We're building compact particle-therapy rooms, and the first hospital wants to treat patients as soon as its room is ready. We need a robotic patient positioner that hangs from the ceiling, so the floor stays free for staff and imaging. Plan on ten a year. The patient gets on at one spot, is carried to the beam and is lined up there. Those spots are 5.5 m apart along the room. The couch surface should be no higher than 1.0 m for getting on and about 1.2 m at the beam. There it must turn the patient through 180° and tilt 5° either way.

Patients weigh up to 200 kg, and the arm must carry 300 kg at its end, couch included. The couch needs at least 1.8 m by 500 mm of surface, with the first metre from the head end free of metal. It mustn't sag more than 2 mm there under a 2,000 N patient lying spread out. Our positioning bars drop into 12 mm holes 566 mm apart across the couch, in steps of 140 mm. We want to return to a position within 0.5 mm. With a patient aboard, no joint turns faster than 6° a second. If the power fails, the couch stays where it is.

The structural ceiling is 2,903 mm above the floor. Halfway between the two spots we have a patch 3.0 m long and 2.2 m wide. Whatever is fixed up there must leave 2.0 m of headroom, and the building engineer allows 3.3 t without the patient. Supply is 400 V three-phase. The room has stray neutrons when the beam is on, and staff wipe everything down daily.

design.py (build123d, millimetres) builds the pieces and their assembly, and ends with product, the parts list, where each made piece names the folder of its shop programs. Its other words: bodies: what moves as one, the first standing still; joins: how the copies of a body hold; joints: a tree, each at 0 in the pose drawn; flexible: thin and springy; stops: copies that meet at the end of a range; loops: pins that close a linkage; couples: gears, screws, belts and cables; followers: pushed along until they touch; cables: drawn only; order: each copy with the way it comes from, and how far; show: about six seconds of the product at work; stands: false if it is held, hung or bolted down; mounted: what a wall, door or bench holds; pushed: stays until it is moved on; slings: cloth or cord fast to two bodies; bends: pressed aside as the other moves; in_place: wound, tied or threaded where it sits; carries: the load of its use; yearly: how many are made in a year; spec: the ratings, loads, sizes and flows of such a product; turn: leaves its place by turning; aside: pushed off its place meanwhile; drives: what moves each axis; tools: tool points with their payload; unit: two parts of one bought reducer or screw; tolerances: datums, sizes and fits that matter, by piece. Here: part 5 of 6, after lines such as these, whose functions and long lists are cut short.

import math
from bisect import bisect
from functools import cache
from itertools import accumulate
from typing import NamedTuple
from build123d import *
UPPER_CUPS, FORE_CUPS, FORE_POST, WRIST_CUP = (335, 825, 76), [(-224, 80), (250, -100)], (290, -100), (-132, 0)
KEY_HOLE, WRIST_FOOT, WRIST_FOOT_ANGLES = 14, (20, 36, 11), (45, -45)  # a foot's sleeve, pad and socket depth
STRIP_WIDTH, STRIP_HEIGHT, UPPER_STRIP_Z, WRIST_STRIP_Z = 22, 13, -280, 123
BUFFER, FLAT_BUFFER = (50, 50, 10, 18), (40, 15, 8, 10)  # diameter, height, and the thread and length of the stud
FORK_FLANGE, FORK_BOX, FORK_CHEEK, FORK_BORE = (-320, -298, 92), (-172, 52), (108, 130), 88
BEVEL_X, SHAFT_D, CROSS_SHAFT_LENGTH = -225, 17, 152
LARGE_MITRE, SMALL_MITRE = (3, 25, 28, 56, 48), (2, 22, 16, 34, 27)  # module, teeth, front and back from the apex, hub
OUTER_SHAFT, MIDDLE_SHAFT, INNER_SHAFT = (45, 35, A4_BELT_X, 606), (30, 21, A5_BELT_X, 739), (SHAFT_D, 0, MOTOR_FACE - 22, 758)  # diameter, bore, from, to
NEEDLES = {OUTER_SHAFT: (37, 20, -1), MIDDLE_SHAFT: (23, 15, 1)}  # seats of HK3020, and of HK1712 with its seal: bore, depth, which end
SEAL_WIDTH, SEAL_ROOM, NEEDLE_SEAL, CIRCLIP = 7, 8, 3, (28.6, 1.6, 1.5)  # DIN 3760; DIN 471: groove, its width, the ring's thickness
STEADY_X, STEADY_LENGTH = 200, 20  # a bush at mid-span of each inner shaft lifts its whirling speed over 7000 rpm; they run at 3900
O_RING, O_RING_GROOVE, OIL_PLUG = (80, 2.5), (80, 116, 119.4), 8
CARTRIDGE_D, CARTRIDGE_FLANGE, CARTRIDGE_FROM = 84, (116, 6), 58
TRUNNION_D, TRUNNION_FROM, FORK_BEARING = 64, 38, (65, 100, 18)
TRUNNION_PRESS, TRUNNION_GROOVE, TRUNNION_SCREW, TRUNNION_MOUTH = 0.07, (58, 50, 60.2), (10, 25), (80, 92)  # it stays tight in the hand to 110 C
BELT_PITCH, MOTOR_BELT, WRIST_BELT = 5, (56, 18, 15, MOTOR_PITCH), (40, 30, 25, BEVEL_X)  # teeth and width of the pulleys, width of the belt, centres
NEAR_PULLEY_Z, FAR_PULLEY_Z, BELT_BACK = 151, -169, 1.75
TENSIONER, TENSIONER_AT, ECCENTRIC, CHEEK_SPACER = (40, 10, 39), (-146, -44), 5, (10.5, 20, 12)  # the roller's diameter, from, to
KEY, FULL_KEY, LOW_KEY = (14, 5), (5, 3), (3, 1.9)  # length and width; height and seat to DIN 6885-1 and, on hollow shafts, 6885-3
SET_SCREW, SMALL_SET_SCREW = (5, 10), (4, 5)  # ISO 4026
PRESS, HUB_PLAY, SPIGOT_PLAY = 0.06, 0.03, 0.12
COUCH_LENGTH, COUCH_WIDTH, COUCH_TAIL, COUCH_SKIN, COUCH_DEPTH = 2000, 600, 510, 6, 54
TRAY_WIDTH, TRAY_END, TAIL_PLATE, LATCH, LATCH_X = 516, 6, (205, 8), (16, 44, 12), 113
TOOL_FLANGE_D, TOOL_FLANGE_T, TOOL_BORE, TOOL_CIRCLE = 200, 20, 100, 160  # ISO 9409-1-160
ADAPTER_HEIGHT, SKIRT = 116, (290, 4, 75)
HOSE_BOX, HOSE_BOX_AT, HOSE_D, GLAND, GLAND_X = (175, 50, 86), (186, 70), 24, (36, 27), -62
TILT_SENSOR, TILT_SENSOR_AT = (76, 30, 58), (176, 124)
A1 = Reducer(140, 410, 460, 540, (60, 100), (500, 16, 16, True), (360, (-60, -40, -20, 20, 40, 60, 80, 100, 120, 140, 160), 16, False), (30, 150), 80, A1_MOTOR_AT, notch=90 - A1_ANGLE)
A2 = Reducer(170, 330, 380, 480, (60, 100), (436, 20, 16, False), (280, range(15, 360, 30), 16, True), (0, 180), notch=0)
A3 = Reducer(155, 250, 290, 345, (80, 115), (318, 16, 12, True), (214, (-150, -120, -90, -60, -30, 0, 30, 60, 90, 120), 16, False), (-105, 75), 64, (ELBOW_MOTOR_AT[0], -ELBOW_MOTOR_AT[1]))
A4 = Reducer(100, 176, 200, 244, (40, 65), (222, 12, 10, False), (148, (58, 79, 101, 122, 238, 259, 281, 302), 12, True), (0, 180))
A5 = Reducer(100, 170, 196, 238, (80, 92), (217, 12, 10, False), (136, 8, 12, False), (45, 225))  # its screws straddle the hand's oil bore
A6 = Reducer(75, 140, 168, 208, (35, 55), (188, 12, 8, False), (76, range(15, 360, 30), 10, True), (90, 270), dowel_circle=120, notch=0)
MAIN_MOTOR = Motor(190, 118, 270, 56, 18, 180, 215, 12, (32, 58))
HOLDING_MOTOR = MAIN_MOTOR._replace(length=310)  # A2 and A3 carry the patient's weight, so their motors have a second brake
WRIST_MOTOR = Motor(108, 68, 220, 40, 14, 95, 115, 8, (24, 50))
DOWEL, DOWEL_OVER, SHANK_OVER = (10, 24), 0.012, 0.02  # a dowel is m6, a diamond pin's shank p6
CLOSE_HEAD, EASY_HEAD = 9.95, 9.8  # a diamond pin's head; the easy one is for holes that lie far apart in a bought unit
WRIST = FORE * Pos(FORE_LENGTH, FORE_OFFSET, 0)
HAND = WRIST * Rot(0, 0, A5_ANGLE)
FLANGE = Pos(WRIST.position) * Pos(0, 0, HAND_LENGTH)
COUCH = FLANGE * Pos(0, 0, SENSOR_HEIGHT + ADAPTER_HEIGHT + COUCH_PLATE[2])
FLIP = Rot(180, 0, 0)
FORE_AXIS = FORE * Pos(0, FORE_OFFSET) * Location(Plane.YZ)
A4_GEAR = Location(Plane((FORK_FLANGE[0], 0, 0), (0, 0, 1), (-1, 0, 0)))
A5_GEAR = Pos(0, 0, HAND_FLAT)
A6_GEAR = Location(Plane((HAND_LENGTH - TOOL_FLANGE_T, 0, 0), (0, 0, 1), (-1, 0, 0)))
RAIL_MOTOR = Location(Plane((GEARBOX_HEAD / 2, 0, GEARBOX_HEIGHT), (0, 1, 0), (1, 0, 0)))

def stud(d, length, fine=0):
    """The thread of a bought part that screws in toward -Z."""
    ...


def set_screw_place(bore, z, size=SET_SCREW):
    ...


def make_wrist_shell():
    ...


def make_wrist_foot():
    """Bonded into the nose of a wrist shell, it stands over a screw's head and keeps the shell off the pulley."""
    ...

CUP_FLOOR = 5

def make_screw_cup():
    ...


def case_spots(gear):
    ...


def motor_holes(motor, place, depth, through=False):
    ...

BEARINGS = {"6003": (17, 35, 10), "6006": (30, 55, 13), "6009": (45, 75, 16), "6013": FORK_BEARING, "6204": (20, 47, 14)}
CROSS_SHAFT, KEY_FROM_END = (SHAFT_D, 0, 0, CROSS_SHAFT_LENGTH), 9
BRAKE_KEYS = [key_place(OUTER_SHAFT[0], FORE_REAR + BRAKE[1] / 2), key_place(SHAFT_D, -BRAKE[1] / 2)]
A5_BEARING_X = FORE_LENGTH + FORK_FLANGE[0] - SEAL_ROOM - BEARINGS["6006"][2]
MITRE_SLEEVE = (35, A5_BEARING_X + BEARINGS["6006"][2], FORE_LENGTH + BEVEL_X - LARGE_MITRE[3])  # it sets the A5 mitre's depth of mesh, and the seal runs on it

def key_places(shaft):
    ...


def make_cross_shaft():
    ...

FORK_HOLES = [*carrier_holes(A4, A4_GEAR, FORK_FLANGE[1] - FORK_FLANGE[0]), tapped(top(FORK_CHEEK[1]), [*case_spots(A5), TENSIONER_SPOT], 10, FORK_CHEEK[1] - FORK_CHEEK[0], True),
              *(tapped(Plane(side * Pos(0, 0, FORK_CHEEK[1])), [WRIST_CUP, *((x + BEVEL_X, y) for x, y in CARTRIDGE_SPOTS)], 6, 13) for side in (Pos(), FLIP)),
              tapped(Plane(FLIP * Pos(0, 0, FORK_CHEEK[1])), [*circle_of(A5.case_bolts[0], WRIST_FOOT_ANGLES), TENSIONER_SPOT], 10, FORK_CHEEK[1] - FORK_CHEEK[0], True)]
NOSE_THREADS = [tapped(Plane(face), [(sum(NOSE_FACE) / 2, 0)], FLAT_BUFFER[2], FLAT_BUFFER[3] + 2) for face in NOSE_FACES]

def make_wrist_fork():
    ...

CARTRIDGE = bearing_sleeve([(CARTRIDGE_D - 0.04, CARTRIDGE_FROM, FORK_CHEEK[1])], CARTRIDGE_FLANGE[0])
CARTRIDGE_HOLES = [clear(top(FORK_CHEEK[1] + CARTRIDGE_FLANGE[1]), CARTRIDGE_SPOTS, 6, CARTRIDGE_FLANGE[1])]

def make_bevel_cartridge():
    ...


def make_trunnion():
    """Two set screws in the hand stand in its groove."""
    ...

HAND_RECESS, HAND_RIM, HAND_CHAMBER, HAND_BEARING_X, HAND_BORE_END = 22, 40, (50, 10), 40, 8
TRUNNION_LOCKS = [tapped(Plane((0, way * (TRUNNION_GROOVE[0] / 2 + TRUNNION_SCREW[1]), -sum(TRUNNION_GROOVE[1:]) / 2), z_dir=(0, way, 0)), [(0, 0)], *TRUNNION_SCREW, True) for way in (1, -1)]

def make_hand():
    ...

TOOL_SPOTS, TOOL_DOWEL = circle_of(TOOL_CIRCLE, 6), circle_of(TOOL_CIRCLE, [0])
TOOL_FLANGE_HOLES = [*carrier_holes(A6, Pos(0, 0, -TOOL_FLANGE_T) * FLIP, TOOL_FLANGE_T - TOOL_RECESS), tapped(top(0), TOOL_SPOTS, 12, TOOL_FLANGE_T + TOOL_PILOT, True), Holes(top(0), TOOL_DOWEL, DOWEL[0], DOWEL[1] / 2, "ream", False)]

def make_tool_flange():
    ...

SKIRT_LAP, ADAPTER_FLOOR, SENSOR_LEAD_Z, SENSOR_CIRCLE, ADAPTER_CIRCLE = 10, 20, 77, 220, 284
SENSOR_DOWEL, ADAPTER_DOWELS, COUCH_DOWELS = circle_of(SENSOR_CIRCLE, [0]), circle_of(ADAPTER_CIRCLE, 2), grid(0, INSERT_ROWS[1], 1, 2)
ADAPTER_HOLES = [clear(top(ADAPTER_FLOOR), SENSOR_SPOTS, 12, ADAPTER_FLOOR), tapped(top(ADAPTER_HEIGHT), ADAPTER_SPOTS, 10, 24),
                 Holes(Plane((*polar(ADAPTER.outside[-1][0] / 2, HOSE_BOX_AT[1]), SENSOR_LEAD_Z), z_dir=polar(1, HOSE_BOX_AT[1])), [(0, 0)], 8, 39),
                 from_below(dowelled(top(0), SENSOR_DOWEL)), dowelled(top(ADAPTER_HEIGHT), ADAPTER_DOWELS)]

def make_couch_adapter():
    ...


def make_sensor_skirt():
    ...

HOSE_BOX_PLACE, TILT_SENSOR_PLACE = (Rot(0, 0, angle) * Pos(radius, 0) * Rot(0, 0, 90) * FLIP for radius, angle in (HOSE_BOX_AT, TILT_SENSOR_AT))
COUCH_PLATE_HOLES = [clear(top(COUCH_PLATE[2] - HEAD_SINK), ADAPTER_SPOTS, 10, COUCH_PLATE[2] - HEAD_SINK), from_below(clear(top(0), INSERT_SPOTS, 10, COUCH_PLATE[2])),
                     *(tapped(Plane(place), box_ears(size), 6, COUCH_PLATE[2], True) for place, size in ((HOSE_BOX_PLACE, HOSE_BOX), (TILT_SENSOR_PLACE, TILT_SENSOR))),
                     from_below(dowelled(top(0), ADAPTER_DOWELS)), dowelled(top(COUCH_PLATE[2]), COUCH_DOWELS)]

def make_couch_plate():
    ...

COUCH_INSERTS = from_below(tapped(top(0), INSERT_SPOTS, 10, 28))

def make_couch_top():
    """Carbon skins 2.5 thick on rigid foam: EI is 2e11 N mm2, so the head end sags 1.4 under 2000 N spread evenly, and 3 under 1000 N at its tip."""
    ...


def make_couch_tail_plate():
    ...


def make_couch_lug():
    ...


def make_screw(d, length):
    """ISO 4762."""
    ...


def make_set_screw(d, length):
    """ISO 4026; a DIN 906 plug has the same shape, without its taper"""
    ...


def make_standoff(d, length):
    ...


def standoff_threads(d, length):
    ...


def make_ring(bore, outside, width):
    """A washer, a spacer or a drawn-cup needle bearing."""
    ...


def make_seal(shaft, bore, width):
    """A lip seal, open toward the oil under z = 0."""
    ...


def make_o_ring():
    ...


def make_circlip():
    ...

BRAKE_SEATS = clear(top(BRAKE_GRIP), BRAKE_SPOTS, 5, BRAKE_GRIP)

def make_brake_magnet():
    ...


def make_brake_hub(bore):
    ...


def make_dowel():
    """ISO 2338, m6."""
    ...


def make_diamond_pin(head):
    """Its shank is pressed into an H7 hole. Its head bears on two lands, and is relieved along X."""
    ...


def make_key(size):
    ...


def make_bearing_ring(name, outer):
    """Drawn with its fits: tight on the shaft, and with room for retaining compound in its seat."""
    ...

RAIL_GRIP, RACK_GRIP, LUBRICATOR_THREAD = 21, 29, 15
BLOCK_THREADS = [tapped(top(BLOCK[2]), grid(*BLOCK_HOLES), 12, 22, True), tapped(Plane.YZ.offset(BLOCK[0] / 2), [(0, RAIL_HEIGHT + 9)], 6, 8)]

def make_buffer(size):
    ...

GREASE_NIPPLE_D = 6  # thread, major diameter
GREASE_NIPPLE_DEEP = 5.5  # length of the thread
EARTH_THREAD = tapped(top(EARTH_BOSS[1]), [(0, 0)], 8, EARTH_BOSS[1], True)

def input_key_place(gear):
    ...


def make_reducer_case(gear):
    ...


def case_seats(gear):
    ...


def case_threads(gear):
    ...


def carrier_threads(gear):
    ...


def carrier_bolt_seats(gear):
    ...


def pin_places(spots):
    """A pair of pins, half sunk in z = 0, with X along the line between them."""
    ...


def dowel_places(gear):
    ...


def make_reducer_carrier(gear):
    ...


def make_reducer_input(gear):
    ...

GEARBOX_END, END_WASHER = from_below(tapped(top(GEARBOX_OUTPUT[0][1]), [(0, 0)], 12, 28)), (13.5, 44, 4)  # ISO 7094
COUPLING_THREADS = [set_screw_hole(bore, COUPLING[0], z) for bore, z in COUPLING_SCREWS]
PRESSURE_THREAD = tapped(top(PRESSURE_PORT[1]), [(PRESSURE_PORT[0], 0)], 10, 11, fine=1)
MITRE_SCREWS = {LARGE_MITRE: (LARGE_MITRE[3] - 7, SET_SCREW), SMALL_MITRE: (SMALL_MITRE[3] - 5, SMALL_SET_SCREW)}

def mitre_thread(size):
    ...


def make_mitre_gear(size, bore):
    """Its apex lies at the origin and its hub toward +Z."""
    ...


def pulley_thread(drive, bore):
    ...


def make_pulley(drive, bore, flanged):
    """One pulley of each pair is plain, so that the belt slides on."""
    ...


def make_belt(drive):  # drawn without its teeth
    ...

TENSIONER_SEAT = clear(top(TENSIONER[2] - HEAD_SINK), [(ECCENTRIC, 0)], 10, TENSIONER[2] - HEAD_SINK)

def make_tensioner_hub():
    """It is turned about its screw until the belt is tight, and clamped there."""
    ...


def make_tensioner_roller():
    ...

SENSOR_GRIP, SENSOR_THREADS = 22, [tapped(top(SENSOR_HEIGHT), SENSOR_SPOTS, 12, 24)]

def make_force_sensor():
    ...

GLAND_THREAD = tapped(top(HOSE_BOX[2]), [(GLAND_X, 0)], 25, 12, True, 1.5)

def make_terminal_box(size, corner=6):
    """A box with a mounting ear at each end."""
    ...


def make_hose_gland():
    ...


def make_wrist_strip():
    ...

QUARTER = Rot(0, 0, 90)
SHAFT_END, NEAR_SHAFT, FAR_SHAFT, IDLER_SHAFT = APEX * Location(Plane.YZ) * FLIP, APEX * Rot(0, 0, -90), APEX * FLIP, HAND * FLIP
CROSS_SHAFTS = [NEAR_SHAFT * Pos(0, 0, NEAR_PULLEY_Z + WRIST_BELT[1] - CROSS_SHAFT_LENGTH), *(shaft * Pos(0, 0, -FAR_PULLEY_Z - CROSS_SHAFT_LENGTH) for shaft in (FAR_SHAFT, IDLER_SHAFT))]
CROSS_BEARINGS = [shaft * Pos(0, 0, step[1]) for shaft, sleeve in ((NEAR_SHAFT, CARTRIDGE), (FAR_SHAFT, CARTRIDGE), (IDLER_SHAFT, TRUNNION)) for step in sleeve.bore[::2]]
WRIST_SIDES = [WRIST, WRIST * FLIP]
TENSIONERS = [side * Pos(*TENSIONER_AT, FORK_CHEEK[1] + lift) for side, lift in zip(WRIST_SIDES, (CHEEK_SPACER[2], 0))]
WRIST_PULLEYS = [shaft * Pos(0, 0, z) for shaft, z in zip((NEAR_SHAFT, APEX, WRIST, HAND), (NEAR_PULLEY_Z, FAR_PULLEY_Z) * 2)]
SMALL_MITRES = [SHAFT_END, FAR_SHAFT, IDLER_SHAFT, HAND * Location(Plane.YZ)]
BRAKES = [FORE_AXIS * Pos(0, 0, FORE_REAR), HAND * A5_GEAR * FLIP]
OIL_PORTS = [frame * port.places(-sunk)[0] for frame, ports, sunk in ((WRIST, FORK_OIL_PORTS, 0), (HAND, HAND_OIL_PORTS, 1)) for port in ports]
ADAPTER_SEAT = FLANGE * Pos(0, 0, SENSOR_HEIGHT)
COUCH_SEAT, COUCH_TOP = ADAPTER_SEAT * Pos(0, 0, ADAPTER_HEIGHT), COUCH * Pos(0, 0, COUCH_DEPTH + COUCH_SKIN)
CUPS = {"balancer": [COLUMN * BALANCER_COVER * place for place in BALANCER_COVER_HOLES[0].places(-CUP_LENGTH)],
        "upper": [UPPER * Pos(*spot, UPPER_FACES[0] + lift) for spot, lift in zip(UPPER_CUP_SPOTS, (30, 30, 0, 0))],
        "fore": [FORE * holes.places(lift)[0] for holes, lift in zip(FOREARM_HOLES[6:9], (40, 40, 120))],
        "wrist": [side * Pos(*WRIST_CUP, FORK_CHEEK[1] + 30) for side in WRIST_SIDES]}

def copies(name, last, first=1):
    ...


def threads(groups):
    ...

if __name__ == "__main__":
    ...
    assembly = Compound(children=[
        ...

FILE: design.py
        FORE_AXIS * Pos(0, 0, MIDDLE_SHAFT[3] - NEEDLES[MIDDLE_SHAFT][1]) * make_ring(SHAFT_D + 0.04, NEEDLES[MIDDLE_SHAFT][0] + 0.75 * PRESS, NEEDLES[MIDDLE_SHAFT][1] - NEEDLE_SEAL),  # Small needle bearing-1
        FORE_AXIS * Pos(0, 0, MIDDLE_SHAFT[3]) * FLIP * make_seal(SHAFT_D, NEEDLES[MIDDLE_SHAFT][0], NEEDLE_SEAL),  # A6 shaft seal-1
        FORE_AXIS * Pos(0, 0, STEADY_X) * make_ring(MIDDLE_SHAFT[0] + 0.1, OUTER_SHAFT[1] - 0.1, STEADY_LENGTH),  # Large steady bush-1
        FORE_AXIS * Pos(0, 0, STEADY_X) * make_ring(SHAFT_D + 0.1, MIDDLE_SHAFT[1] - 0.1, STEADY_LENGTH),  # Small steady bush-1
        FORE_AXIS * Pos(0, 0, A5_BEARING_X) * FLIP * make_circlip(),  # A5 shaft circlip-1
        FORE_AXIS * Pos(0, 0, MITRE_SLEEVE[1]) * make_ring(MIDDLE_SHAFT[0] + HUB_PLAY, MITRE_SLEEVE[0], MITRE_SLEEVE[2] - MITRE_SLEEVE[1]),  # Mitre sleeve-1
        WRIST * A4_GEAR * make_seal(MITRE_SLEEVE[0], BEARINGS["6006"][1], SEAL_WIDTH),  # A5 shaft seal-1
        BRAKES[0] * make_brake_magnet(),  # A4 brake-1
        BRAKES[0] * make_brake_hub(OUTER_SHAFT[0]),  # A4 brake hub-1
        BRAKES[1] * make_brake_magnet(),  # A5 brake-1
        WRIST * A5_GEAR * FLIP * make_brake_hub(SHAFT_D),  # A5 brake hub-1
        *[frame * place * make_screw(5, 25) for frame in BRAKES for place in BRAKE_SEATS.places()],  # Brake screw
        FORE_AXIS * BRAKE_KEYS[0] * make_key(LOW_KEY),  # A4 brake key-1
        WRIST * A5_GEAR * BRAKE_KEYS[1] * make_key(FULL_KEY),  # A5 brake key-1
        # A4 and the fork
        WRIST * A4_GEAR * make_reducer_case(A4),  # A4 reducer case-1
        WRIST * A4_GEAR * make_reducer_carrier(A4),  # A4 reducer carrier-1
        WRIST * A4_GEAR * QUARTER * make_reducer_input(A4),  # A4 reducer input-1
        WRIST * A4_GEAR * dowel_places(A4)[0] * make_dowel(),  # A4 dowel-1
        WRIST * A4_GEAR * dowel_places(A4)[1] * make_diamond_pin(CLOSE_HEAD),  # A4 diamond pin-1
        *[WRIST * A4_GEAR * place * make_screw(10, 45) for place in case_seats(A4).places()],  # A4 case screw
        *[WRIST * place * make_screw(12, 40) for place in FORK_HOLES[0].places()],  # A4 carrier screw
        WRIST * make_wrist_fork(),  # Wrist fork-1
        *[shaft * make_bevel_cartridge() for shaft in (NEAR_SHAFT, FAR_SHAFT)],  # Bevel cartridge
        *[shaft * Pos(0, 0, sum(O_RING_GROOVE[1:]) / 2) * make_o_ring() for shaft in (NEAR_SHAFT, FAR_SHAFT)],  # Cartridge O-ring
        *[shaft * Pos(0, 0, CARTRIDGE.bore[-1][2] - SEAL_WIDTH) * make_seal(*BEARINGS["6003"][:2], SEAL_WIDTH) for shaft in (NEAR_SHAFT, FAR_SHAFT, IDLER_SHAFT)],  # Cross shaft seal
        *[port * make_set_screw(10, OIL_PLUG) for port in OIL_PORTS],  # Oil plug
        *[WRIST * holes.places()[0] * make_buffer(FLAT_BUFFER) for holes in NOSE_THREADS],  # Wrist buffer
        *[shaft * place * make_screw(6, 16) for shaft in (NEAR_SHAFT, FAR_SHAFT) for place in CARTRIDGE_HOLES[0].places()],  # Cartridge screw
        *[shaft * make_cross_shaft() for shaft in CROSS_SHAFTS],  # Cross shaft
        *[shaft * place * make_key(FULL_KEY) for shaft in CROSS_SHAFTS for place in key_places(CROSS_SHAFT)],  # Cross shaft key
        *[place * make_bearing_ring("6003", True) for place in CROSS_BEARINGS],  # Cross bearing outer ring
        *[place * make_bearing_ring("6003", False) for place in CROSS_BEARINGS],  # Cross bearing inner ring
        SHAFT_END * make_mitre_gear(LARGE_MITRE, MIDDLE_SHAFT[0]),  # A5 shaft mitre-1
        NEAR_SHAFT * make_mitre_gear(LARGE_MITRE, SHAFT_D),  # A5 cross mitre-1
        NEAR_SHAFT * set_screw_place(SHAFT_D, *MITRE_SCREWS[LARGE_MITRE]) * make_set_screw(*SET_SCREW),  # A5 mitre screw-1
        *[place * make_mitre_gear(SMALL_MITRE, SHAFT_D) for place in SMALL_MITRES],  # A6 mitre
        *[place * set_screw_place(SHAFT_D, *MITRE_SCREWS[SMALL_MITRE]) * make_set_screw(*SMALL_SET_SCREW) for place in SMALL_MITRES],  # A6 mitre screw

        NEAR_SHAFT * Pos(0, 0, LARGE_MITRE[3]) * make_ring(SHAFT_D + 0.2, SHAFT_D + 5, CARTRIDGE_FROM - LARGE_MITRE[3]),  # Near spacer-1
        FAR_SHAFT * Pos(0, 0, SMALL_MITRE[3]) * make_ring(SHAFT_D + 0.2, SHAFT_D + 5, CARTRIDGE_FROM - SMALL_MITRE[3]),  # Far spacer-1
        IDLER_SHAFT * Pos(0, 0, SMALL_MITRE[3]) * make_ring(SHAFT_D + 0.2, SHAFT_D + 5, TRUNNION_FROM - SMALL_MITRE[3]),  # Idler spacer-1
        *[place * make_pulley(WRIST_BELT, SHAFT_D, True) for place in WRIST_PULLEYS[:2]],  # Flanged pulley
        *[place * make_pulley(WRIST_BELT, SHAFT_D, False) for place in WRIST_PULLEYS[2:]],  # Plain pulley
        *[place * set_screw_place(SHAFT_D, WRIST_BELT[1] / 2) * make_set_screw(*SET_SCREW) for place in WRIST_PULLEYS],  # Pulley screw
        *[side * Pos(0, 0, z) * make_belt(WRIST_BELT) for side, z in zip(WRIST_SIDES, (NEAR_PULLEY_Z, -FAR_PULLEY_Z - WRIST_BELT[1]))],  # Belt
        *[WRIST * place * make_ring(*CHEEK_SPACER) for place in (FORK_HOLES[2].places()[-1], *FORK_HOLES[5].places()[:2])],  # Cheek spacer
        *[place * make_tensioner_hub() for place in TENSIONERS],  # Tensioner hub
        *[place * make_tensioner_roller() for place in TENSIONERS],  # Tensioner roller
        TENSIONERS[0] * TENSIONER_SEAT.places()[0] * make_screw(10, 55),  # Tensioner screw-1
        TENSIONERS[1] * TENSIONER_SEAT.places()[0] * make_screw(10, 45),  # Short tensioner screw-1
        *[WRIST * place * make_screw(10, 30) for place in FORK_HOLES[5].places(CHEEK_SPACER[2])[:2]],  # Foot screw
        *[side * Rot(0, 0, a) * Pos(A5.case_bolts[0] / 2, 0, FORK_CHEEK[1] + CHEEK_SPACER[2]) * make_wrist_foot() for side in WRIST_SIDES for a in WRIST_FOOT_ANGLES],  # Wrist foot
        *[side * make_wrist_shell() for side in WRIST_SIDES],  # Wrist shell
        *[side * Pos(*WRIST_CUP, FORK_CHEEK[1]) * make_standoff(6, 30) for side in WRIST_SIDES],  # Wrist standoff
        *[place * make_screw_cup() for place in CUPS["wrist"]],  # Wrist cup
        *[place * Pos(0, 0, CUP_FLOOR) * make_screw(6, 16) for place in CUPS["wrist"]],  # Wrist cup screw
        *[WRIST * Pos(0, 0, way * WRIST_STRIP_Z) * make_wrist_strip() for way in (1, -1)],  # Wrist strip
        # A5, A6 and the hand
        WRIST * A5_GEAR * make_reducer_case(A5),  # A5 reducer case-1
        HAND * A5_GEAR * make_reducer_carrier(A5),  # A5 reducer carrier-1
        WRIST * A5_GEAR * make_reducer_input(A5),  # A5 reducer input-1
        HAND * A5_GEAR * dowel_places(A5)[0] * make_dowel(),  # A5 dowel-1
        HAND * A5_GEAR * dowel_places(A5)[1] * make_diamond_pin(CLOSE_HEAD),  # A5 diamond pin-1
        *[WRIST * A5_GEAR * Pos(*spot, A5.flange[1]) * make_screw(10, 30) for spot in case_spots(A5)],  # A5 case screw
        *[HAND * A5_GEAR * place * make_screw(12, 100) for place in carrier_bolt_seats(A5).places()],  # A5 carrier screw
        HAND * make_hand(),  # Hand-1
        IDLER_SHAFT * make_trunnion(),  # Trunnion-1
        *[HAND * lock.places()[0] * make_set_screw(*TRUNNION_SCREW) for lock in TRUNNION_LOCKS],  # Trunnion screw
        WRIST * Pos(0, 0, -FORK_CHEEK[1]) * make_bearing_ring("6013", True),  # Fork bearing outer ring-1
        WRIST * Pos(0, 0, -FORK_CHEEK[1]) * make_bearing_ring("6013", False),  # Fork bearing inner ring-1
        HAND * A6_GEAR * make_reducer_case(A6),  # A6 reducer case-1
        FLANGE * Pos(0, 0, -TOOL_FLANGE_T) * FLIP * make_reducer_carrier(A6),  # A6 reducer carrier-1
        HAND * A6_GEAR * QUARTER * make_reducer_input(A6),  # A6 reducer input-1
        *[place * input_key_place(gear) * make_key(FULL_KEY) for gear, place in ((A5, WRIST * A5_GEAR), (A6, HAND * A6_GEAR * QUARTER))],  # Input key
        HAND * Location(Plane.YZ.offset(HAND_BEARING_X)) * make_bearing_ring("6204", True),  # Hand bearing outer ring-1
        HAND * Location(Plane.YZ.offset(HAND_BEARING_X)) * make_bearing_ring("6204", False),  # Hand bearing inner ring-1
        *[HAND * A6_GEAR * place * make_screw(8, 35) for place in case_seats(A6).places()],  # A6 case screw
        *[FLANGE * Pos(0, 0, -TOOL_FLANGE_T) * FLIP * place * make_diamond_pin(CLOSE_HEAD) for place in dowel_places(A6)],  # A6 diamond pin
        *[FLANGE * place * make_screw(10, 30) for place in TOOL_FLANGE_HOLES[0].places()],  # A6 carrier screw
        FLANGE * make_tool_flange(),  # Tool flange-1
        # Sensor and couch
        FLANGE * Pos(*TOOL_DOWEL[0], -DOWEL[1] / 2) * make_diamond_pin(CLOSE_HEAD),  # Tool diamond pin-1
        FLANGE * make_force_sensor(),  # Force sensor-1
        *[FLANGE * Pos(*spot, SENSOR_GRIP) * make_screw(12, 40) for spot in TOOL_SPOTS],  # Sensor screw
        ADAPTER_SEAT * make_couch_adapter(),  # Couch adapter-1
        *[seat_at * pin_places(spots)[0] * make_dowel() for seat_at, spots in ((COUCH_SEAT, ADAPTER_DOWELS), (COUCH, COUCH_DOWELS))],  # Couch dowel
        ADAPTER_SEAT * FLIP * Pos(*SENSOR_DOWEL[0], -DOWEL[1] / 2) * make_diamond_pin(CLOSE_HEAD),  # Adapter diamond pin-1
        COUCH_SEAT * pin_places(ADAPTER_DOWELS)[1] * make_diamond_pin(CLOSE_HEAD),  # Adapter diamond pin-2
        COUCH * pin_places(COUCH_DOWELS)[1] * make_diamond_pin(EASY_HEAD),  # Couch diamond pin-1
        *[ADAPTER_SEAT * place * make_screw(12, 40) for place in ADAPTER_HOLES[0].places()],  # Adapter screw
        ADAPTER_SEAT * Pos(0, 0, SKIRT_LAP - SKIRT[2]) * make_sensor_skirt(),  # Sensor skirt-1
        COUCH_SEAT * make_couch_plate(),  # Couch plate-1
        *[COUCH_SEAT * place * make_screw(10, 30) for place in COUCH_PLATE_HOLES[0].places()],  # Couch plate screw
        COUCH_SEAT * HOSE_BOX_PLACE * make_terminal_box(HOSE_BOX, 22),  # Hose box-1
        *[COUCH_SEAT * place * make_screw(6, 16) for place in COUCH_PLATE_HOLES[2].places(4)],  # Hose box screw
        COUCH_SEAT * HOSE_BOX_PLACE * GLAND_THREAD.places()[0] * make_hose_gland(),  # Hose gland-1
        COUCH_SEAT * TILT_SENSOR_PLACE * make_terminal_box(TILT_SENSOR, 3),  # Tilt sensor-1
        *[COUCH_SEAT * place * make_screw(6, 16) for place in COUCH_PLATE_HOLES[3].places(4)],  # Tilt sensor screw
        COUCH * make_couch_top(),  # Couch top-1
        *[COUCH_SEAT * place * make_screw(10, 45) for place in COUCH_PLATE_HOLES[1].places()],  # Couch screw
        COUCH_TOP * Pos(0, COUCH_TAIL - TAIL_PLATE[0]) * make_couch_tail_plate(),  # Couch tail plate-1
        *[COUCH_TOP * Pos(x, COUCH_TAIL - TAIL_PLATE[0] - LATCH[1] / 2) * make_couch_lug() for x in (-LATCH_X, LATCH_X)],  # Couch lug
    ])

WELDED = PAINTED = {"material": "structural steel S355", "finish": "grey paint"}
PLATED, BLACKENED = {"material": "mild steel S235", "finish": "zinc steel"}, {"material": "steel C45", "finish": "blackened steel"}
TEMPERED, SHAFTING = {"material": "alloy steel 42CrMo4", "finish": "blackened steel"}, {"material": "hardened shaft steel", "finish": "steel"}
GEARING, MOTOR_CASE = {"material": "case-hardening steel 16MnCr5", "finish": "steel"}, {"material": "mild steel S235", "finish": "black paint"}
IRON, CAST_ALLOY = {"material": "ductile iron", "finish": "#f1eee6 paint"}, {"material": "aluminium A356", "finish": "#f1eee6 paint"}  # the iron is EN-GJS-500-7, the alloy is aged to T6
ALUMINIUM, BILLET = {"material": "aluminium 6061-T6", "finish": "aluminium"}, {"material": "aluminium 7075-T6", "finish": "#f1eee6 paint"}
WHITE_METAL, BLACK_METAL, GREY_METAL = ({**ALUMINIUM, "finish": f"{colour} paint"} for colour in ("#f1eee6", "black", "grey"))
WHITE, BLUE = {"material": "ABS", "finish": "#f1eee6 plastic"}, {"material": "ABS", "finish": "#8fa3c0 plastic"}
BLACK_PLASTIC, CARBON = {"material": "PC", "finish": "black plastic"}, {"material": "phenolic laminate", "finish": "black plastic"}
LAMINATE, FKM, BRONZE = {"material": "FR4", "finish": "green plastic"}, {"material": "rubber FKM", "finish": "black rubber"}, {"material": "sintered bronze", "finish": "bronze"}
RUBBER, PLEATS = {"material": "rubber", "finish": "black rubber"}, {"material": "fabric", "finish": "#a9a49c plastic"}
ELASTOMER, COPPER = {"material": "TPU", "finish": "black plastic"}, {"material": "copper", "finish": "copper"}
WHITE_PAINT = {"finish": "#f1eee6 paint"}
WHITE_STEEL, URETHANE = {**PAINTED, **WHITE_PAINT}, {**ELASTOMER, "finish": "#e2ddd2 plastic"}
BEARING_STEEL, KEY_STEEL = {"material": "bearing steel 100Cr6", "finish": "steel"}, {"material": "steel C45", "finish": "steel"}
RATIOS = {A1: 220, A2: 256, A3: 240, A4: 185, A5: 200, A6: 130}
RATINGS = {A1: (4900, 12000), A2: (7800, 19000), A3: (6000, 15000), A4: (1600, 4000), A5: (1600, 4000), A6: (1000, 2500)}  # N m, rated and peak
GEARBOX_RATIO = 40
REDUCERS = {gear: f"sealed cycloidal reducer with main bearings, {RATIOS[gear]}:1, {RATINGS[gear][0]} N m" for gear in RATIOS}
MOTORS = {MAIN_MOTOR: "AC servo motor 400 V 6 kW 36 N m with 24 V 60 N m brake, resolver and PTC thermal protector", HOLDING_MOTOR: "AC servo motor 400 V 6 kW 36 N m with two separate 24 V brakes, 60 and 40 N m, resolver and PTC thermal protector", WRIST_MOTOR: "AC servo motor 400 V 3 kW 11 N m with 24 V 12 N m brake, resolver and PTC thermal protector"}
GEARBOX, GAS_BALANCER = f"right-angle planetary gearbox {GEARBOX_RATIO}:1, 400 N m", "gas spring counterbalance cylinder 25 kN out, 30 kN in, with filling valve and bushed eyes"
GUIDE, PARALLEL_KEY, BELT_TENSIONER = "profile rail guide size 45 with two flange blocks", "parallel key DIN 6885 5 x 5 x 14", "eccentric tension roller 40 x 29 on ball bearings"
CRASH_PAD = {"bought": "polyurethane crash buffer 40 x 15, 92 Shore A, with M8 stud", **URETHANE, "grams": 45, "threads": stud(*FLAT_BUFFER[2:])}
CLOSE_PIN, EASY_PIN = ({"bought": f"hardened diamond locating pin, shank {DOWEL[0]} p6, head {head}, {DOWEL[1]} long", **BEARING_STEEL, "grams": 11} for head in (CLOSE_HEAD, EASY_HEAD))
SAFETY_BRAKE = "flat spring-applied brake 24 V 20 W, 12 N m, 104 x 20, bore {}"

product = {
    "name": "Ceiling-mounted robotic patient positioner",
    "yearly": 10,
    # Socket screws are class 10.9; all screws go in with threadlocker. A bought unit is given its main material
    "pieces": {
        "Girder": {"folder": "girder", **WELDED},
        "Cross member": {"folder": "cross_member", **WELDED},
        "Ceiling plate": {"folder": "ceiling_plate", **WELDED},
        "Hanger": {"folder": "hanger", **PAINTED},
        "Hanger stud": {"bought": "ROD M12x40"},
        "Rail pad": {"folder": "rail_pad", **WELDED},
        "End stop": {"folder": "end_stop", **PAINTED},
        "End stop screw": {"bought": "ISO4762 M12x120"},
        "Buffer": {"bought": "rubber buffer 50 x 50 with M10 stud", **RUBBER, "grams": 170, "threads": stud(*BUFFER[2:])},
        "Guideway": {"bought": GUIDE, **GEARING, "grams": 24400},
        "Guideway screw": {"bought": "ISO4762 M12x35"},
        "Rack": {"bought": "gear rack module 4, 40 x 40 x 2000, hardened and ground", **GEARING, "grams": 22000},
        "Rack screw": {"bought": "ISO4762 M10x45"},
        "Limit switch": {"bought": "inductive proximity switch 24 V, 25 mm range", **BLACK_PLASTIC, "grams": 110},
        "Limit switch screw": {"bought": "ISO4762 M6x50"},
        "Chain tray": {"folder": "chain_tray", **PLATED},
        "Chain tray screw": {"bought": "ISO4762 M8x16"},
        "Chain bracket": {"folder": "chain_bracket", **PLATED},
        "Chain bracket screw": {"bought": "ISO4762 M8x16"},
        "Energy chain": {"bought": "link-free low-noise cable carrier 75 x 26 inside, radius 150, 1310 long", **ELASTOMER, "grams": 1860},
        "Cable grip": {"bought": "split strain-relief cable clamp for five cables", **BLACK_PLASTIC, "grams": 65},
        "Cable grip screw": {"bought": "ISO4762 M5x25"},
        # The boss's face is masked from the paint, and its screw goes in dry.
        "Earth boss": {"bought": "weld-on earthing boss 30 x 20, M8, tinned face", **PLATED, "grams": 105, "threads": EARTH_THREAD.threads()},
        "Earth lug": {"bought": "ring cable lug 6 mm2 M8", **COPPER, "grams": 7},
        "Earth lock washer": {"bought": "toothed lock washer DIN 6798 A 8.4", **PLATED, "grams": 1},
        "Earth screw": {"bought": "ISO4762 M8x16"},
        "Socket plate": {"folder": "socket_plate", **PLATED},
        "Socket plate screw": {"bought": "ISO4762 M8x16"},
        "Power socket": {"bought": "keyed modular socket size 24B, 690 V, 9 poles 40 A, 12 poles 16 A, 42 poles 4 A for 24 V, and earth", **GREY_METAL, "grams": 420},
        "Signal socket": {"bought": "keyed modular socket size 24B, 24 poles 50 V 10 A, screened", **GREY_METAL, "grams": 380},
        "Socket screw": {"bought": "ISO4762 M4x8"},
        "Housing front": {"folder": "housing_front", **WHITE},
        "Housing rear": {"folder": "housing_rear", **WHITE},
        "Housing washer": {"bought": "large washer ISO 7093 M8", **PLATED, **WHITE_PAINT, "grams": 6},
        "Housing screw": {"bought": "ISO7380 M8x20", **WHITE_PAINT},
        "Seam strap": {"folder": "seam_strap", **ALUMINIUM},
        "Seam washer": {"bought": "large washer ISO 7093 M6", **PLATED, **WHITE_PAINT, "grams": 3},
        "Seam screw": {"bought": "ISO7380 M6x16", **WHITE_PAINT},
        "Slot bar": {"folder": "slot_bar", **WHITE},
        "Front bellows": {"bought": "pleated way cover 950 wide, 100 to 1500 long, front", **PLEATS, "grams": 2500},
        "Rear bellows": {"bought": "pleated way cover 950 wide, 100 to 1500 long, rear", **PLEATS, "grams": 2500},
        "Carriage plate": {"folder": "carriage_plate", **PAINTED},
        "Guide block": {"bought": GUIDE, **GEARING, "grams": 3600, "threads": threads(BLOCK_THREADS)},
        "Grease nipple": {"bought": "grease nipple M6, DIN 71412 A, straight", **PLATED, "grams": 3.1, "threads": stud(GREASE_NIPPLE_D, GREASE_NIPPLE_DEEP)},
        "Guide block screw": {"bought": "ISO4762 M12x55"},
        "Catch hook": {"folder": "catch_hook", **PAINTED},
        "Catch hook screw": {"bought": "ISO4762 M12x55"},
        "Drive block": {"folder": "drive_block", **BLACKENED},
        "Lubricator": {"bought": "single-point grease lubricator 60 cm3, one year, with brush nozzle", **BLACK_PLASTIC, "grams": 190, "threads": stud(12, LUBRICATOR_THREAD)},
        "Drive plate": {"folder": "drive_plate", **BLACKENED},
        "Drive plate screw": {"bought": "ISO4762 M12x130"},
        "Gearbox case": {"bought": GEARBOX, **GREY_METAL, "grams": 11000, "threads": threads([motor_holes(WRIST_MOTOR, RAIL_MOTOR, 17)])},
        "Gearbox output": {"bought": GEARBOX, **GEARING, "grams": 5500, "threads": GEARBOX_END.threads()},
        "Gearbox input": {"bought": GEARBOX, **GEARING, "grams": 600},
        "Gearbox screw": {"bought": "ISO4762 M10x30"},
        "Rail pinion": {"folder": "rail_pinion", **GEARING},
        "Pinion washer": {"bought": "washer ISO 7094 size 12", **PLATED, "grams": 43},
        "Pinion screw": {"bought": "ISO4762 M12x20"},
        "Rail motor": {"bought": MOTORS[WRIST_MOTOR], **MOTOR_CASE, "grams": 7800},
        "Rail rotor": {"bought": MOTORS[WRIST_MOTOR], **GEARING, "grams": 2200},
        "Rail motor screw": {"bought": "ISO4762 M8x25"},
        "Carriage post": {"folder": "carriage_post", **ALUMINIUM},
        "Carriage post screw": {"bought": "ISO4762 M8x55"},
        "Apron bar": {"folder": "apron_bar", **ALUMINIUM},
        "Apron screw": {"bought": "ISO4762 M6x16"},
        "Carriage cover near": {"folder": "carriage_cover_near", **WHITE},
        "Carriage cover far": {"folder": "carriage_cover_far", **WHITE},
        "Carriage cover washer": {"bought": "large washer ISO 7093 M8", **PLATED, "grams": 6},
        "Carriage cover screw": {"bought": "ISO7380 M8x20"},
        "Base": {"folder": "base", **IRON},
        "Base screw": {"bought": "ISO4762 M20x65"},
        "Stop track": {"folder": "stop_track", **PAINTED},
        "Stop track screw": {"bought": "ISO4762 M16x50"},
        "Drag pin": {"folder": "drag_pin", **TEMPERED},
        "Drag sleeve": {"bought": "polyurethane buffer sleeve 32 x 56 x 36, 92 Shore A", **URETHANE, "grams": 72},
        "Drag washer": {"bought": "washer ISO 7094 size 12", **PLATED, "grams": 43},
        "Drag screw": {"bought": "ISO4762 M12x25"},
        "A1 reducer case": {"bought": REDUCERS[A1], **IRON, "grams": 48000, "threads": threads(case_threads(A1))},
        "A1 reducer carrier": {"bought": REDUCERS[A1], **GEARING, "grams": 80500, "threads": threads(carrier_threads(A1))},
        "A1 reducer input": {"bought": REDUCERS[A1], **GEARING, "grams": 1500},
        "A1 dowel": {"bought": "ISO2338 10x24"},
        "A1 diamond pin": EASY_PIN,
        "A1 case screw": {"bought": "ISO4762 M16x60"},
        "A1 carrier screw": {"bought": "ISO4762 M16x140"},
        "Column": {"folder": "column", **IRON},
        "A1 motor": {"bought": MOTORS[MAIN_MOTOR], **MOTOR_CASE, "grams": 27000},
        "A1 rotor": {"bought": MOTORS[MAIN_MOTOR], **GEARING, "grams": 8000},
        "A1 motor screw": {"bought": "ISO4762 M12x40"},
        "Board box": {"folder": "board_box", **ALUMINIUM},
        "Large grommet": {"bought": "rubber cable sleeve 13 x 10", **RUBBER, "grams": 1},
        "Small grommet": {"bought": "rubber cable sleeve 13 x 7", **RUBBER, "grams": 1},
        "Trunk grommet": {"bought": "rubber cable sleeve 25 x 20", **RUBBER, "grams": 5},
        "Switch grommet": {"bought": "rubber cable sleeve 13 x 5, long", **RUBBER, "grams": 3},
        "Signal grommet": {"bought": "rubber cable sleeve 13 x 10, long", **RUBBER, "grams": 2},
        "Board box screw": {"bought": "ISO4762 M6x16"},
        "Board standoff": {"bought": "hexagon standoff M3 x 8, male and female", **PLATED, "grams": 1, "threads": standoff_threads(3, 8)},
        "Feedback board": {"folder": "feedback_board", **LAMINATE},
        "Board screw": {"bought": "ISO4762 M3x6"},
        "Board lid": {"folder": "board_lid", **ALUMINIUM},
        "Board lid screw": {"bought": "ISO4762 M3x8"},
        "Terminal box": {"bought": "junction box with cable glands and keyed plug-in terminals, 690 V 40 A", **GREY_METAL, "grams": 450},
        "Forearm terminal box": {"bought": "junction box 160 x 100 x 80 with cable glands and keyed plug-in terminals, 690 V 40 A", **GREY_METAL, "grams": 1200},
        "Terminal box screw": {"bought": "ISO4762 M6x16"},
        "Shoulder shell": {"folder": "shoulder_shell", **WHITE},
        "Shoulder post": {"folder": "shoulder_post", **ALUMINIUM},
        "Shoulder post screw": {"bought": "ISO4762 M6x40"},
        "Dish near": {"folder": "dish_near", **WHITE},
        "Dish far": {"folder": "dish_far", **WHITE},
        "Shoulder back": {"folder": "shoulder_back", **WHITE},
        "Shoulder standoff": {"bought": "hexagon standoff M6 x 40, male and female", **PLATED, "grams": 26, "threads": standoff_threads(6, 40)},
        "Shoulder back washer": {"bought": "large washer ISO 7093 M6", **PLATED, "grams": 3},
        "Shoulder back screw": {"bought": "ISO7380 M6x16"},
        "Balancer post": {"folder": "balancer_post", **ALUMINIUM},
        "Balancer post screw": {"bought": "ISO4762 M6x40"},
        "Balancer cover": {"folder": "balancer_cover", **WHITE},
        "Balancer cup": {"folder": "screw_cup", **ALUMINIUM},
        "Balancer cup screw": {"bought": "ISO4762 M6x16"},
        "Rim lug": {"folder": "rim_lug", **WHITE},
        "Rim screw": {"bought": "ISO7380 M6x20"},
        "Tail pin": {"folder": "tail_pin", **TEMPERED},
        "Tail washer": {"bought": "washer ISO 7094 size 12", **PLATED, "grams": 43},
        "Tail pin screw": {"bought": "ISO4762 M12x25"},
        "Tail root screw": {"bought": "ISO4762 M12x40"},
        "Pressure switch": {"bought": "gas pressure switch 24 V, M10 x 1, opens at 85% of the filling pressure", **PLATED, "grams": 90, "threads": stud(10, 9, 1)},
        "Balancer cylinder": {"bought": GAS_BALANCER, **MOTOR_CASE, "grams": 20000, "threads": PRESSURE_THREAD.threads()},
        "Balancer rod": {"bought": GAS_BALANCER, **GEARING, "grams": 5200},
        "A2 reducer case": {"bought": REDUCERS[A2], **IRON, "grams": 52000},
        "A2 reducer carrier": {"bought": REDUCERS[A2], **GEARING, "grams": 86000, "threads": threads(carrier_threads(A2))},
        "A2 reducer input": {"bought": REDUCERS[A2], **GEARING, "grams": 1800},
        "A2 dowel": {"bought": "ISO2338 10x24"},
        "A2 diamond pin": EASY_PIN,
        "A2 case screw": {"bought": "ISO4762 M16x65", **WHITE_PAINT},
        "A2 carrier screw": {"bought": "ISO4762 M16x75"},
        "A2 motor": {"bought": MOTORS[HOLDING_MOTOR], **MOTOR_CASE, "grams": 30500},
        "A2 rotor": {"bought": MOTORS[HOLDING_MOTOR], **GEARING, "grams": 8500},
        "A2 motor screw": {"bought": "ISO4762 M12x40"},
        "Upper arm": {"folder": "upper_arm", **IRON},
        "Stop ear": {"folder": "stop_ear", **WHITE_STEEL},
        "Stop ear screw": {"bought": "ISO4762 M12x45", **WHITE_PAINT},
        "Shoulder buffer": {"bought": "polyurethane crash buffer 50 x 50, 92 Shore A, with M10 stud", **URETHANE, "grams": 170, "threads": stud(*BUFFER[2:])},
        "Upper shell front": {"folder": "upper_shell_front", **WHITE},
        "Upper shell rear": {"folder": "upper_shell_rear", **WHITE},
        "Upper standoff": {"bought": "hexagon standoff M6 x 30, male and female", **PLATED, "grams": 20, "threads": standoff_threads(6, 30)},
        "Upper cup": {"folder": "screw_cup", **ALUMINIUM},
        "Upper cup screw": {"bought": "ISO4762 M6x16", "finish": "zinc steel"},
        "Upper strip": {"bought": "rubber bumper profile 22 x 13 x 1100", **RUBBER, "grams": 290},
        "Harness grommet": {"bought": "split rubber grommet 50 for two cables", **RUBBER, "grams": 20},
        "Arm pin": {"folder": "arm_pin", **TEMPERED},
        "Arm pin screw": {"bought": "ISO4762 M12x120"},
        "Elbow wedge": {"folder": "elbow_wedge", **WHITE_STEEL},
        "Wedge screw": {"bought": "ISO4762 M16x60", **WHITE_PAINT},
        "Wedge dowel": {"bought": "ISO2338 10x24"},
        "Elbow buffer": CRASH_PAD,
        "Elbow dog": {"folder": "elbow_dog", **WHITE_STEEL},
        "Dog screw": {"bought": "ISO4762 M16x50"},
        "A3 reducer case": {"bought": REDUCERS[A3], **IRON, "grams": 24500, "threads": threads(case_threads(A3))},
        "A3 reducer carrier": {"bought": REDUCERS[A3], **GEARING, "grams": 43000},
        "A3 reducer input": {"bought": REDUCERS[A3], **GEARING, "grams": 1700},
        "A3 dowel": {"bought": "ISO2338 10x24"},
        "A3 diamond pin": EASY_PIN,
        "A3 case screw": {"bought": "ISO4762 M12x50"},
        "A3 carrier screw": {"bought": "ISO4762 M16x160"},
        "A3 motor": {"bought": MOTORS[HOLDING_MOTOR], **MOTOR_CASE, "grams": 30500},
        "A3 rotor": {"bought": MOTORS[HOLDING_MOTOR], **GEARING, "grams": 8500},
        "A3 motor screw": {"bought": "ISO4762 M12x40"},
        "Forearm": {"folder": "forearm", **CAST_ALLOY},
        "Forearm post screw": {"bought": "ISO4762 M6x35"},
        "Forearm post": {"folder": "forearm_post", **ALUMINIUM},
        "Forearm shell near": {"folder": "forearm_shell_near", **WHITE},
        "Forearm shell far": {"folder": "forearm_shell_far", **WHITE},
        "Forearm standoff": {"bought": "hexagon standoff M6 x 40, male and female", **PLATED, "grams": 26, "threads": standoff_threads(6, 40)},
        "Rib standoff": {"bought": "hexagon standoff M6 x 120, male and female", **PLATED, "grams": 78, "threads": standoff_threads(6, 120)},
        "Forearm cup": {"folder": "screw_cup", **ALUMINIUM},
        "Forearm cup screw": {"bought": "ISO4762 M6x16"},
        "Elbow cap": {"folder": "elbow_cap", **WHITE},
        "Top cap": {"folder": "top_cap", **BLUE},
        "Low cap": {"folder": "low_cap", **BLUE},
        "Low cap strip": {"bought": "rubber bumper profile 22 x 13 x 370", **RUBBER, "grams": 100},
        "Top strip": {"bought": "rubber bumper profile 22 x 13 x 380", **RUBBER, "grams": 100},
        "Belly strip": {"bought": "rubber bumper profile 22 x 13 x 750", **RUBBER, "grams": 200},
        "Tail strip": {"bought": "rubber bumper profile 22 x 13 x 190", **RUBBER, "grams": 50},
        "Belt case": {"folder": "belt_case", **ALUMINIUM},
        "Motor plate": {"folder": "motor_plate", **ALUMINIUM},
        "Belt case screw": {"bought": "ISO4762 M8x70"},
        "Motor plate dowel": {"bought": "ISO2338 10x24"},
        "Motor plate diamond pin": CLOSE_PIN,
        "Motor plate screw": {"bought": "ISO4762 M8x90"},
        "Motor slide": {"folder": "motor_slide", **ALUMINIUM},
        "Slide washer": {"bought": "ISO7089 M8"},
        "Slide screw": {"bought": "ISO4762 M8x30"},
        "Motor spacer": {"folder": "motor_spacer", **ALUMINIUM},
        "A4 motor": {"bought": MOTORS[WRIST_MOTOR], **MOTOR_CASE, "grams": 7800},
        "A4 rotor": {"bought": MOTORS[WRIST_MOTOR], **GEARING, "grams": 2200},
        "A4 motor screw": {"bought": "ISO4762 M8x25"},
        "A5 motor": {"bought": MOTORS[WRIST_MOTOR], **MOTOR_CASE, "grams": 7800},
        "A5 rotor": {"bought": MOTORS[WRIST_MOTOR], **GEARING, "grams": 2200},
        "A5 motor screw": {"bought": "ISO4762 M8x25"},
        "A6 motor": {"bought": MOTORS[WRIST_MOTOR], **MOTOR_CASE, "grams": 7800},
        "A6 rotor": {"bought": MOTORS[WRIST_MOTOR], **GEARING, "grams": 2200},
        "A6 motor screw": {"bought": "ISO4762 M8x100"},
        "Motor pulley": {"bought": "timing pulley HTD 5M, 56 teeth, bore 24", **ALUMINIUM, "grams": 260, "threads": pulley_thread(MOTOR_BELT, WRIST_MOTOR.shaft[0]).threads()},
        "Motor pulley screw": {"bought": "ISO4026 M5x10"},
        "A4 shaft pulley": {"bought": "timing pulley HTD 5M, 56 teeth, bore 45", **ALUMINIUM, "grams": 230},
        "A5 shaft pulley": {"bought": "timing pulley HTD 5M, 56 teeth, bore 30", **ALUMINIUM, "grams": 230},
        "Motor belt": {"bought": "timing belt HTD 510-5M-15, high-performance grade", **RUBBER, "grams": 30},
        "Coupling": {"bought": "keyed sleeve coupling 24 / 17, 60 N m", **BLACKENED, "grams": 650, "threads": threads(COUPLING_THREADS)},
        "Coupling screw": {"bought": "ISO4026 M5x10"},
        "A4 shaft": {"folder": "a4_shaft", **SHAFTING},
        "A5 shaft": {"folder": "a5_shaft", **SHAFTING},
        "A6 shaft": {"folder": "a6_shaft", **SHAFTING},
        "Shaft key": {"bought": "parallel key DIN 6885 5 x 3 x 14", **KEY_STEEL, "grams": 2},
        "Inner shaft key": {"bought": PARALLEL_KEY, **KEY_STEEL, "grams": 3},
        "A4 shaft bearing outer ring": {"bought": "deep groove ball bearing 6009-2RS", **BEARING_STEEL, "grams": 150},
        "A4 shaft bearing inner ring": {"bought": "deep groove ball bearing 6009-2RS", **BEARING_STEEL, "grams": 95},
        "A5 shaft bearing outer ring": {"bought": "deep groove ball bearing 6006-2RS", **BEARING_STEEL, "grams": 72},
        "A5 shaft bearing inner ring": {"bought": "deep groove ball bearing 6006-2RS", **BEARING_STEEL, "grams": 45},
        "Large needle bearing": {"bought": "drawn-cup needle bearing HK3020", **BEARING_STEEL, "grams": 40},
        "Small needle bearing": {"bought": "drawn-cup needle bearing HK1712", **BEARING_STEEL, "grams": 12},
        "Large steady bush": {"bought": "oil-filled sintered bush 30 x 35 x 20", **BRONZE, "grams": 34},
        "Small steady bush": {"bought": "oil-filled sintered bush 17 x 21 x 20", **BRONZE, "grams": 16},
        "A5 shaft circlip": {"bought": "shaft circlip DIN 471 30 x 1.5, groove 28.6 x 1.6", "material": "spring steel", "finish": "blackened steel", "grams": 3.2, "flexible": True},
        "Mitre sleeve": {"bought": "hardened and ground spacer sleeve 30 x 35 x 47", **BEARING_STEEL, "grams": 93},
        # The mitres run in an oil bath, ISO VG 150: 0.3 l in the fork, 0.06 l in the hand. The faces of the A4 carrier and the A6 case take flange sealant.
        "A6 shaft seal": {"bought": "sealing ring G 17 x 23 x 3, FKM", **FKM, "grams": 1},
        "A5 shaft seal": {"bought": "rotary shaft seal 35 x 55 x 7, type A, FKM", **FKM, "grams": 18},
        "Cross shaft seal": {"bought": "rotary shaft seal 17 x 35 x 7, type A, FKM", **FKM, "grams": 10},
        "Cartridge O-ring": {"bought": "ORING 80x2.5"},
        "Oil plug": {"bought": "taper screw plug DIN906 M10x1, steel, hexagon socket 5", **PLATED, "grams": 4, "threads": stud(10, OIL_PLUG, 1)},
        "Wrist buffer": CRASH_PAD,

        "A4 brake": {"bought": SAFETY_BRAKE.format(OUTER_SHAFT[0]), **PLATED, "grams": 750},
        "A4 brake hub": {"bought": SAFETY_BRAKE.format(OUTER_SHAFT[0]), **KEY_STEEL, "grams": 230},
        "A5 brake": {"bought": SAFETY_BRAKE.format(SHAFT_D), **PLATED, "grams": 750},
        "A5 brake hub": {"bought": SAFETY_BRAKE.format(SHAFT_D), **KEY_STEEL, "grams": 420},
        "Brake screw": {"bought": "ISO4762 M5x25"},
        "A4 brake key": {"bought": "parallel key DIN 6885 5 x 3 x 14", **KEY_STEEL, "grams": 2},
        "A5 brake key": {"bought": PARALLEL_KEY, **KEY_STEEL, "grams": 3},
        "A4 reducer case": {"bought": REDUCERS[A4], **IRON, "grams": 7000},
        "A4 reducer carrier": {"bought": REDUCERS[A4], **GEARING, "grams": 14200, "threads": threads(carrier_threads(A4))},
        "A4 reducer input": {"bought": REDUCERS[A4], **GEARING, "grams": 800},
        "A4 dowel": {"bought": "ISO2338 10x24"},
        "A4 diamond pin": CLOSE_PIN,
        "A4 case screw": {"bought": "ISO4762 M10x45"},
        "A4 carrier screw": {"bought": "ISO4762 M12x40"},
        "Wrist fork": {"folder": "wrist_fork", **IRON},
        "Bevel cartridge": {"folder": "bevel_cartridge", **BLACKENED},
        "Cartridge screw": {"bought": "ISO4762 M6x16"},
        "Cross shaft": {"folder": "cross_shaft", **SHAFTING},
        "Cross shaft key": {"bought": PARALLEL_KEY, **KEY_STEEL, "grams": 3},
        "Cross bearing outer ring": {"bought": "BEARING 6003"},
        "Cross bearing inner ring": {"bought": "BEARING 6003"},
        "A5 shaft mitre": {"bought": "hardened mitre gear module 3, 25 teeth, bore 30", **GEARING, "grams": 420},
        "A5 cross mitre": {"bought": "hardened mitre gear module 3, 25 teeth, bore 17", **GEARING, "grams": 520, "threads": mitre_thread(LARGE_MITRE).threads()},
        "A5 mitre screw": {"bought": "ISO4026 M5x10"},
        "A6 mitre": {"bought": "hardened mitre gear module 2, 22 teeth, bore 17", **GEARING, "grams": 90, "threads": mitre_thread(SMALL_MITRE).threads()},
        "A6 mitre screw": {"bought": "ISO4026 M4x5"},
        "Near spacer": {"bought": "ground spacer ring 17 x 22 x 2", **KEY_STEEL, "grams": 2},
        "Far spacer": {"bought": "ground spacer ring 17 x 22 x 24", **KEY_STEEL, "grams": 29},
        "Idler spacer": {"bought": "ground spacer ring 17 x 22 x 4", **KEY_STEEL, "grams": 5},
        "Flanged pulley": {"bought": "timing pulley HTD 5M, 40 teeth, bore 17, flanged", **ALUMINIUM, "grams": 230, "threads": pulley_thread(WRIST_BELT, SHAFT_D).threads()},
        "Plain pulley": {"bought": "timing pulley HTD 5M, 40 teeth, bore 17", **ALUMINIUM, "grams": 220, "threads": pulley_thread(WRIST_BELT, SHAFT_D).threads()},
        "Pulley screw": {"bought": "ISO4026 M5x10"},
        "Belt": {"bought": "timing belt HTD 650-5M-25, high-performance grade", **RUBBER, "grams": 60},
        "Cheek spacer": {"bought": "steel spacer 10.5 x 20 x 12", **PLATED, "grams": 21},
        "Tensioner hub": {"bought": BELT_TENSIONER, **BEARING_STEEL, "grams": 150},
        "Tensioner roller": {"bought": BELT_TENSIONER, **BEARING_STEEL, "grams": 110},
        "Tensioner screw": {"bought": "ISO4762 M10x55"},
        "Short tensioner screw": {"bought": "ISO4762 M10x45"},
        "Foot screw": {"bought": "ISO4762 M10x30"},
        "Wrist foot": {"folder": "wrist_foot", **WHITE},
        "Wrist shell": {"folder": "wrist_shell", **WHITE},
        "Wrist standoff": {"bought": "hexagon standoff M6 x 30, male and female", **PLATED, "grams": 20, "threads": standoff_threads(6, 30)},
        "Wrist cup": {"folder": "screw_cup", **ALUMINIUM},
        "Wrist cup screw": {"bought": "ISO4762 M6x16"},
        "Wrist strip": {"bought": "rubber bumper profile 16 x 10 x 650", **RUBBER, "grams": 100},
        "A5 reducer case": {"bought": REDUCERS[A5], **IRON, "grams": 7000},
        "A5 reducer carrier": {"bought": REDUCERS[A5], **GEARING, "grams": 14400, "threads": threads(carrier_threads(A5))},
        "A5 reducer input": {"bought": REDUCERS[A5], **GEARING, "grams": 600},
        "A5 dowel": {"bought": "ISO2338 10x24"},
        "A5 diamond pin": CLOSE_PIN,
        "A5 case screw": {"bought": "ISO4762 M10x30"},
        "A5 carrier screw": {"bought": "ISO4762 M12x100"},
        "Hand": {"folder": "hand", **BILLET},
        "Trunnion": {"folder": "trunnion", **TEMPERED},
        "Trunnion screw": {"bought": "ISO4026 M10x25"},
        "Fork bearing outer ring": {"bought": "deep groove ball bearing 6013-2RS", **BEARING_STEEL, "grams": 270},
        "Fork bearing inner ring": {"bought": "deep groove ball bearing 6013-2RS", **BEARING_STEEL, "grams": 170},
        "A6 reducer case": {"bought": REDUCERS[A6], **IRON, "grams": 4400},
        "A6 reducer carrier": {"bought": REDUCERS[A6], **GEARING, "grams": 7000, "threads": threads(carrier_threads(A6))},
        "A6 reducer input": {"bought": REDUCERS[A6], **GEARING, "grams": 600},
        "Input key": {"bought": PARALLEL_KEY, **KEY_STEEL, "grams": 3},
        "Hand bearing outer ring": {"bought": "BEARING 6204"},
        "Hand bearing inner ring": {"bought": "BEARING 6204"},
        "A6 case screw": {"bought": "ISO4762 M8x35", **WHITE_PAINT},
        "A6 diamond pin": CLOSE_PIN,
        "A6 carrier screw": {"bought": "ISO4762 M10x30"},
        "Tool flange": {"folder": "tool_flange", **TEMPERED, **WHITE_PAINT},
        "Tool diamond pin": CLOSE_PIN,
        "Force sensor": {"bought": "six-axis force and torque sensor 24 V, 16 kN, 4 kN m", **GREY_METAL, "grams": 14000, "threads": threads(SENSOR_THREADS)},
        "Sensor screw": {"bought": "ISO4762 M12x40"},
        "Couch adapter": {"folder": "couch_adapter", **WHITE_METAL},
        "Couch dowel": {"bought": "ISO2338 10x24"},
        "Adapter diamond pin": CLOSE_PIN,
        "Couch diamond pin": EASY_PIN,
        "Adapter screw": {"bought": "ISO4762 M12x40"},
        "Sensor skirt": {"folder": "sensor_skirt", **WHITE},
        "Couch plate": {"folder": "couch_plate", **BLACK_METAL},
        "Couch plate screw": {"bought": "ISO4762 M10x30"},
        "Hose box": {"bought": "junction box 24 V, 175 x 50 x 86", **WHITE, "grams": 350, "threads": GLAND_THREAD.threads()},
        "Hose gland": {"bought": "conduit gland M25 x 1.5", **BLACK_PLASTIC, "grams": 25, "threads": stud(GLAND_THREAD.d, 10, GLAND_THREAD.fine)},
        "Tilt sensor": {"bought": "two-axis safety inclinometer 24 V, two channels", **GREY_METAL, "grams": 250},
        "Tilt sensor screw": {"bought": "ISO4762 M6x16"},
        "Hose box screw": {"bought": "ISO4762 M6x16"},
        "Couch top": {"bought": "indexed carbon-fibre sandwich couch top 2000 x 600 x 60, for 200 kg", "material": "carbon fibre", "finish": "black plastic", "grams": 19000, "threads": COUCH_INSERTS.threads()},
        "Couch screw": {"bought": "ISO4762 M10x45"},
        "Couch tail plate": {"folder": "couch_tail_plate", **CARBON},
        "Couch lug": {"folder": "couch_lug", **CARBON},
    },
    # A belt stands with the link that carries it
    "bodies": {
        "frame": copies("Girder", 2),
        "carriage": ["Chain bracket-2", *copies("Chain bracket screw", 4, 3), "Cable grip-2", *copies("Cable grip screw", 4, 3), "Carriage plate-1",
            *copies("Guide block", 4), *copies("Guide block screw", 16), *copies("Catch hook", 4), *copies("Catch hook screw", 8), *copies("Drive block", 2),
            "Drive plate-1", *copies("Drive plate screw", 4), "Gearbox case-1", *copies("Gearbox screw", 4), "Rail motor-1", *copies("Rail motor screw", 4),
            *copies("Carriage post", 4), *copies("Carriage post screw", 4), *copies("Apron bar", 2), *copies("Apron screw", 4), "Carriage cover near-1",
            "Carriage cover far-1", *copies("Grease nipple", 4), "Lubricator-1", "Stop track-1", *copies("Stop track screw", 4),
            *copies("Carriage cover washer", 4), *copies("Carriage cover screw", 4), "Base-1", *copies("Base screw", 8), "A1 reducer case-1",
            *copies("A1 case screw", 16)],
        "pinion": ["Gearbox output-1", "Rail pinion-1", "Pinion washer-1", "Pinion screw-1"],
        "rail rotor": ["Gearbox input-1", "Rail rotor-1"],
        "drag stop": ["Drag pin-1", "Drag sleeve-1", "Drag washer-1", "Drag screw-1"],
        "column": ["A1 reducer carrier-1", "A1 dowel-1", "A1 diamond pin-1", *copies("A1 carrier screw", 11), "Column-1", "A1 motor-1", *copies("A1 motor screw", 4), "Board box-1",
            *copies("Large grommet", 2), *copies("Small grommet", 2), "Trunk grommet-1", "Switch grommet-1", *copies("Signal grommet", 2),
            *copies("Board box screw", 2), *copies("Board standoff", 4), "Feedback board-1", *copies("Board screw", 4), "Board lid-1", *copies("Board lid screw", 4),
            "Terminal box-1", *copies("Terminal box screw", 2), "Shoulder shell-1", *copies("Shoulder post", 3), *copies("Shoulder post screw", 3), "Dish near-1",
            "Dish far-1", "Shoulder back-1", *copies("Shoulder standoff", 3), *copies("Shoulder back washer", 3), *copies("Shoulder back screw", 3),
            *copies("Balancer post", 2), *copies("Balancer post screw", 2), "Balancer cover-1", *copies("Balancer cup", 2), *copies("Balancer cup screw", 2), "Tail pin-1",
            *copies("Tail washer", 2), "Tail pin screw-1", "A2 reducer carrier-1", "A2 dowel-1", "A2 diamond pin-1", *copies("A2 carrier screw", 12), "A2 motor-1",
            *copies("A2 motor screw", 4), "Harness grommet-2", "Tail root screw-1", *copies("Rim lug", 3), *copies("Rim screw", 3)],
        "A1 rotor": ["A1 reducer input-1", "A1 rotor-1"],
        "forearm": ["Forearm terminal box-1", *copies("Terminal box screw", 4, 3), "A3 reducer carrier-1", "A3 dowel-1", "A3 diamond pin-1", *copies("A3 carrier screw", 10), "A3 motor-1",
            *copies("A3 motor screw", 4), "Forearm-1", "Forearm post screw-1", "Forearm post-1", "Forearm shell near-1", "Forearm shell far-1",
            *copies("Forearm standoff", 2), "Rib standoff-1", *copies("Forearm cup", 3), *copies("Forearm cup screw", 3), "Elbow cap-1", "Top cap-1", "Low cap-1",
            "Top strip-1", "Belly strip-1", "Tail strip-1", "Belt case-1", "Motor plate-1", *copies("Belt case screw", 4), "Motor spacer-1", "A4 motor-1",
            *copies("A4 motor screw", 4), "A5 motor-1", *copies("A5 motor screw", 4), "A6 motor-1", *copies("A6 motor screw", 4), *copies("Motor belt", 2),
            "A4 shaft bearing outer ring-1", "A4 reducer case-1", *copies("A4 case screw", 12), "Elbow dog-1", *copies("Dog screw", 2), "Low cap strip-1",
            "Motor plate dowel-1", "Motor plate diamond pin-1", *copies("Motor plate screw", 4), *copies("Motor slide", 2), *copies("Slide washer", 6), *copies("Slide screw", 6),
            "A4 brake-1", *copies("Brake screw", 3)],
        "balancer": ["Balancer cylinder-1", "Pressure switch-1"],
        "balancer rod": ["Balancer rod-1"],
        "upper arm": ["A2 reducer case-1", *copies("A2 case screw", 20), "Upper arm-1", *copies("Stop ear", 2), *copies("Stop ear screw", 4),
            *copies("Shoulder buffer", 2), "Upper shell front-1", "Upper shell rear-1", *copies("Upper standoff", 2), *copies("Upper cup", 4),
            *copies("Upper cup screw", 4), "Upper strip-1", "Harness grommet-1", "Arm pin-1", "A3 reducer case-1", *copies("A3 case screw", 16),
            "Arm pin screw-1", "Elbow wedge-1", *copies("Wedge screw", 3), *copies("Wedge dowel", 2), *copies("Elbow buffer", 2)],
        "A2 rotor": ["A2 reducer input-1", "A2 rotor-1"],
        "A3 rotor": ["A3 reducer input-1", "A3 rotor-1"],
        "A4 rotor": ["A4 rotor-1", "Motor pulley-1", "Motor pulley screw-1"],
        "A5 rotor": ["A5 rotor-1", "Motor pulley-2", "Motor pulley screw-2"],
        "A6 shaft": ["A6 rotor-1", "Coupling-1", *copies("Coupling screw", 2), "A6 shaft-1", *copies("Inner shaft key", 2), "A6 mitre-1", "A6 mitre screw-1"],
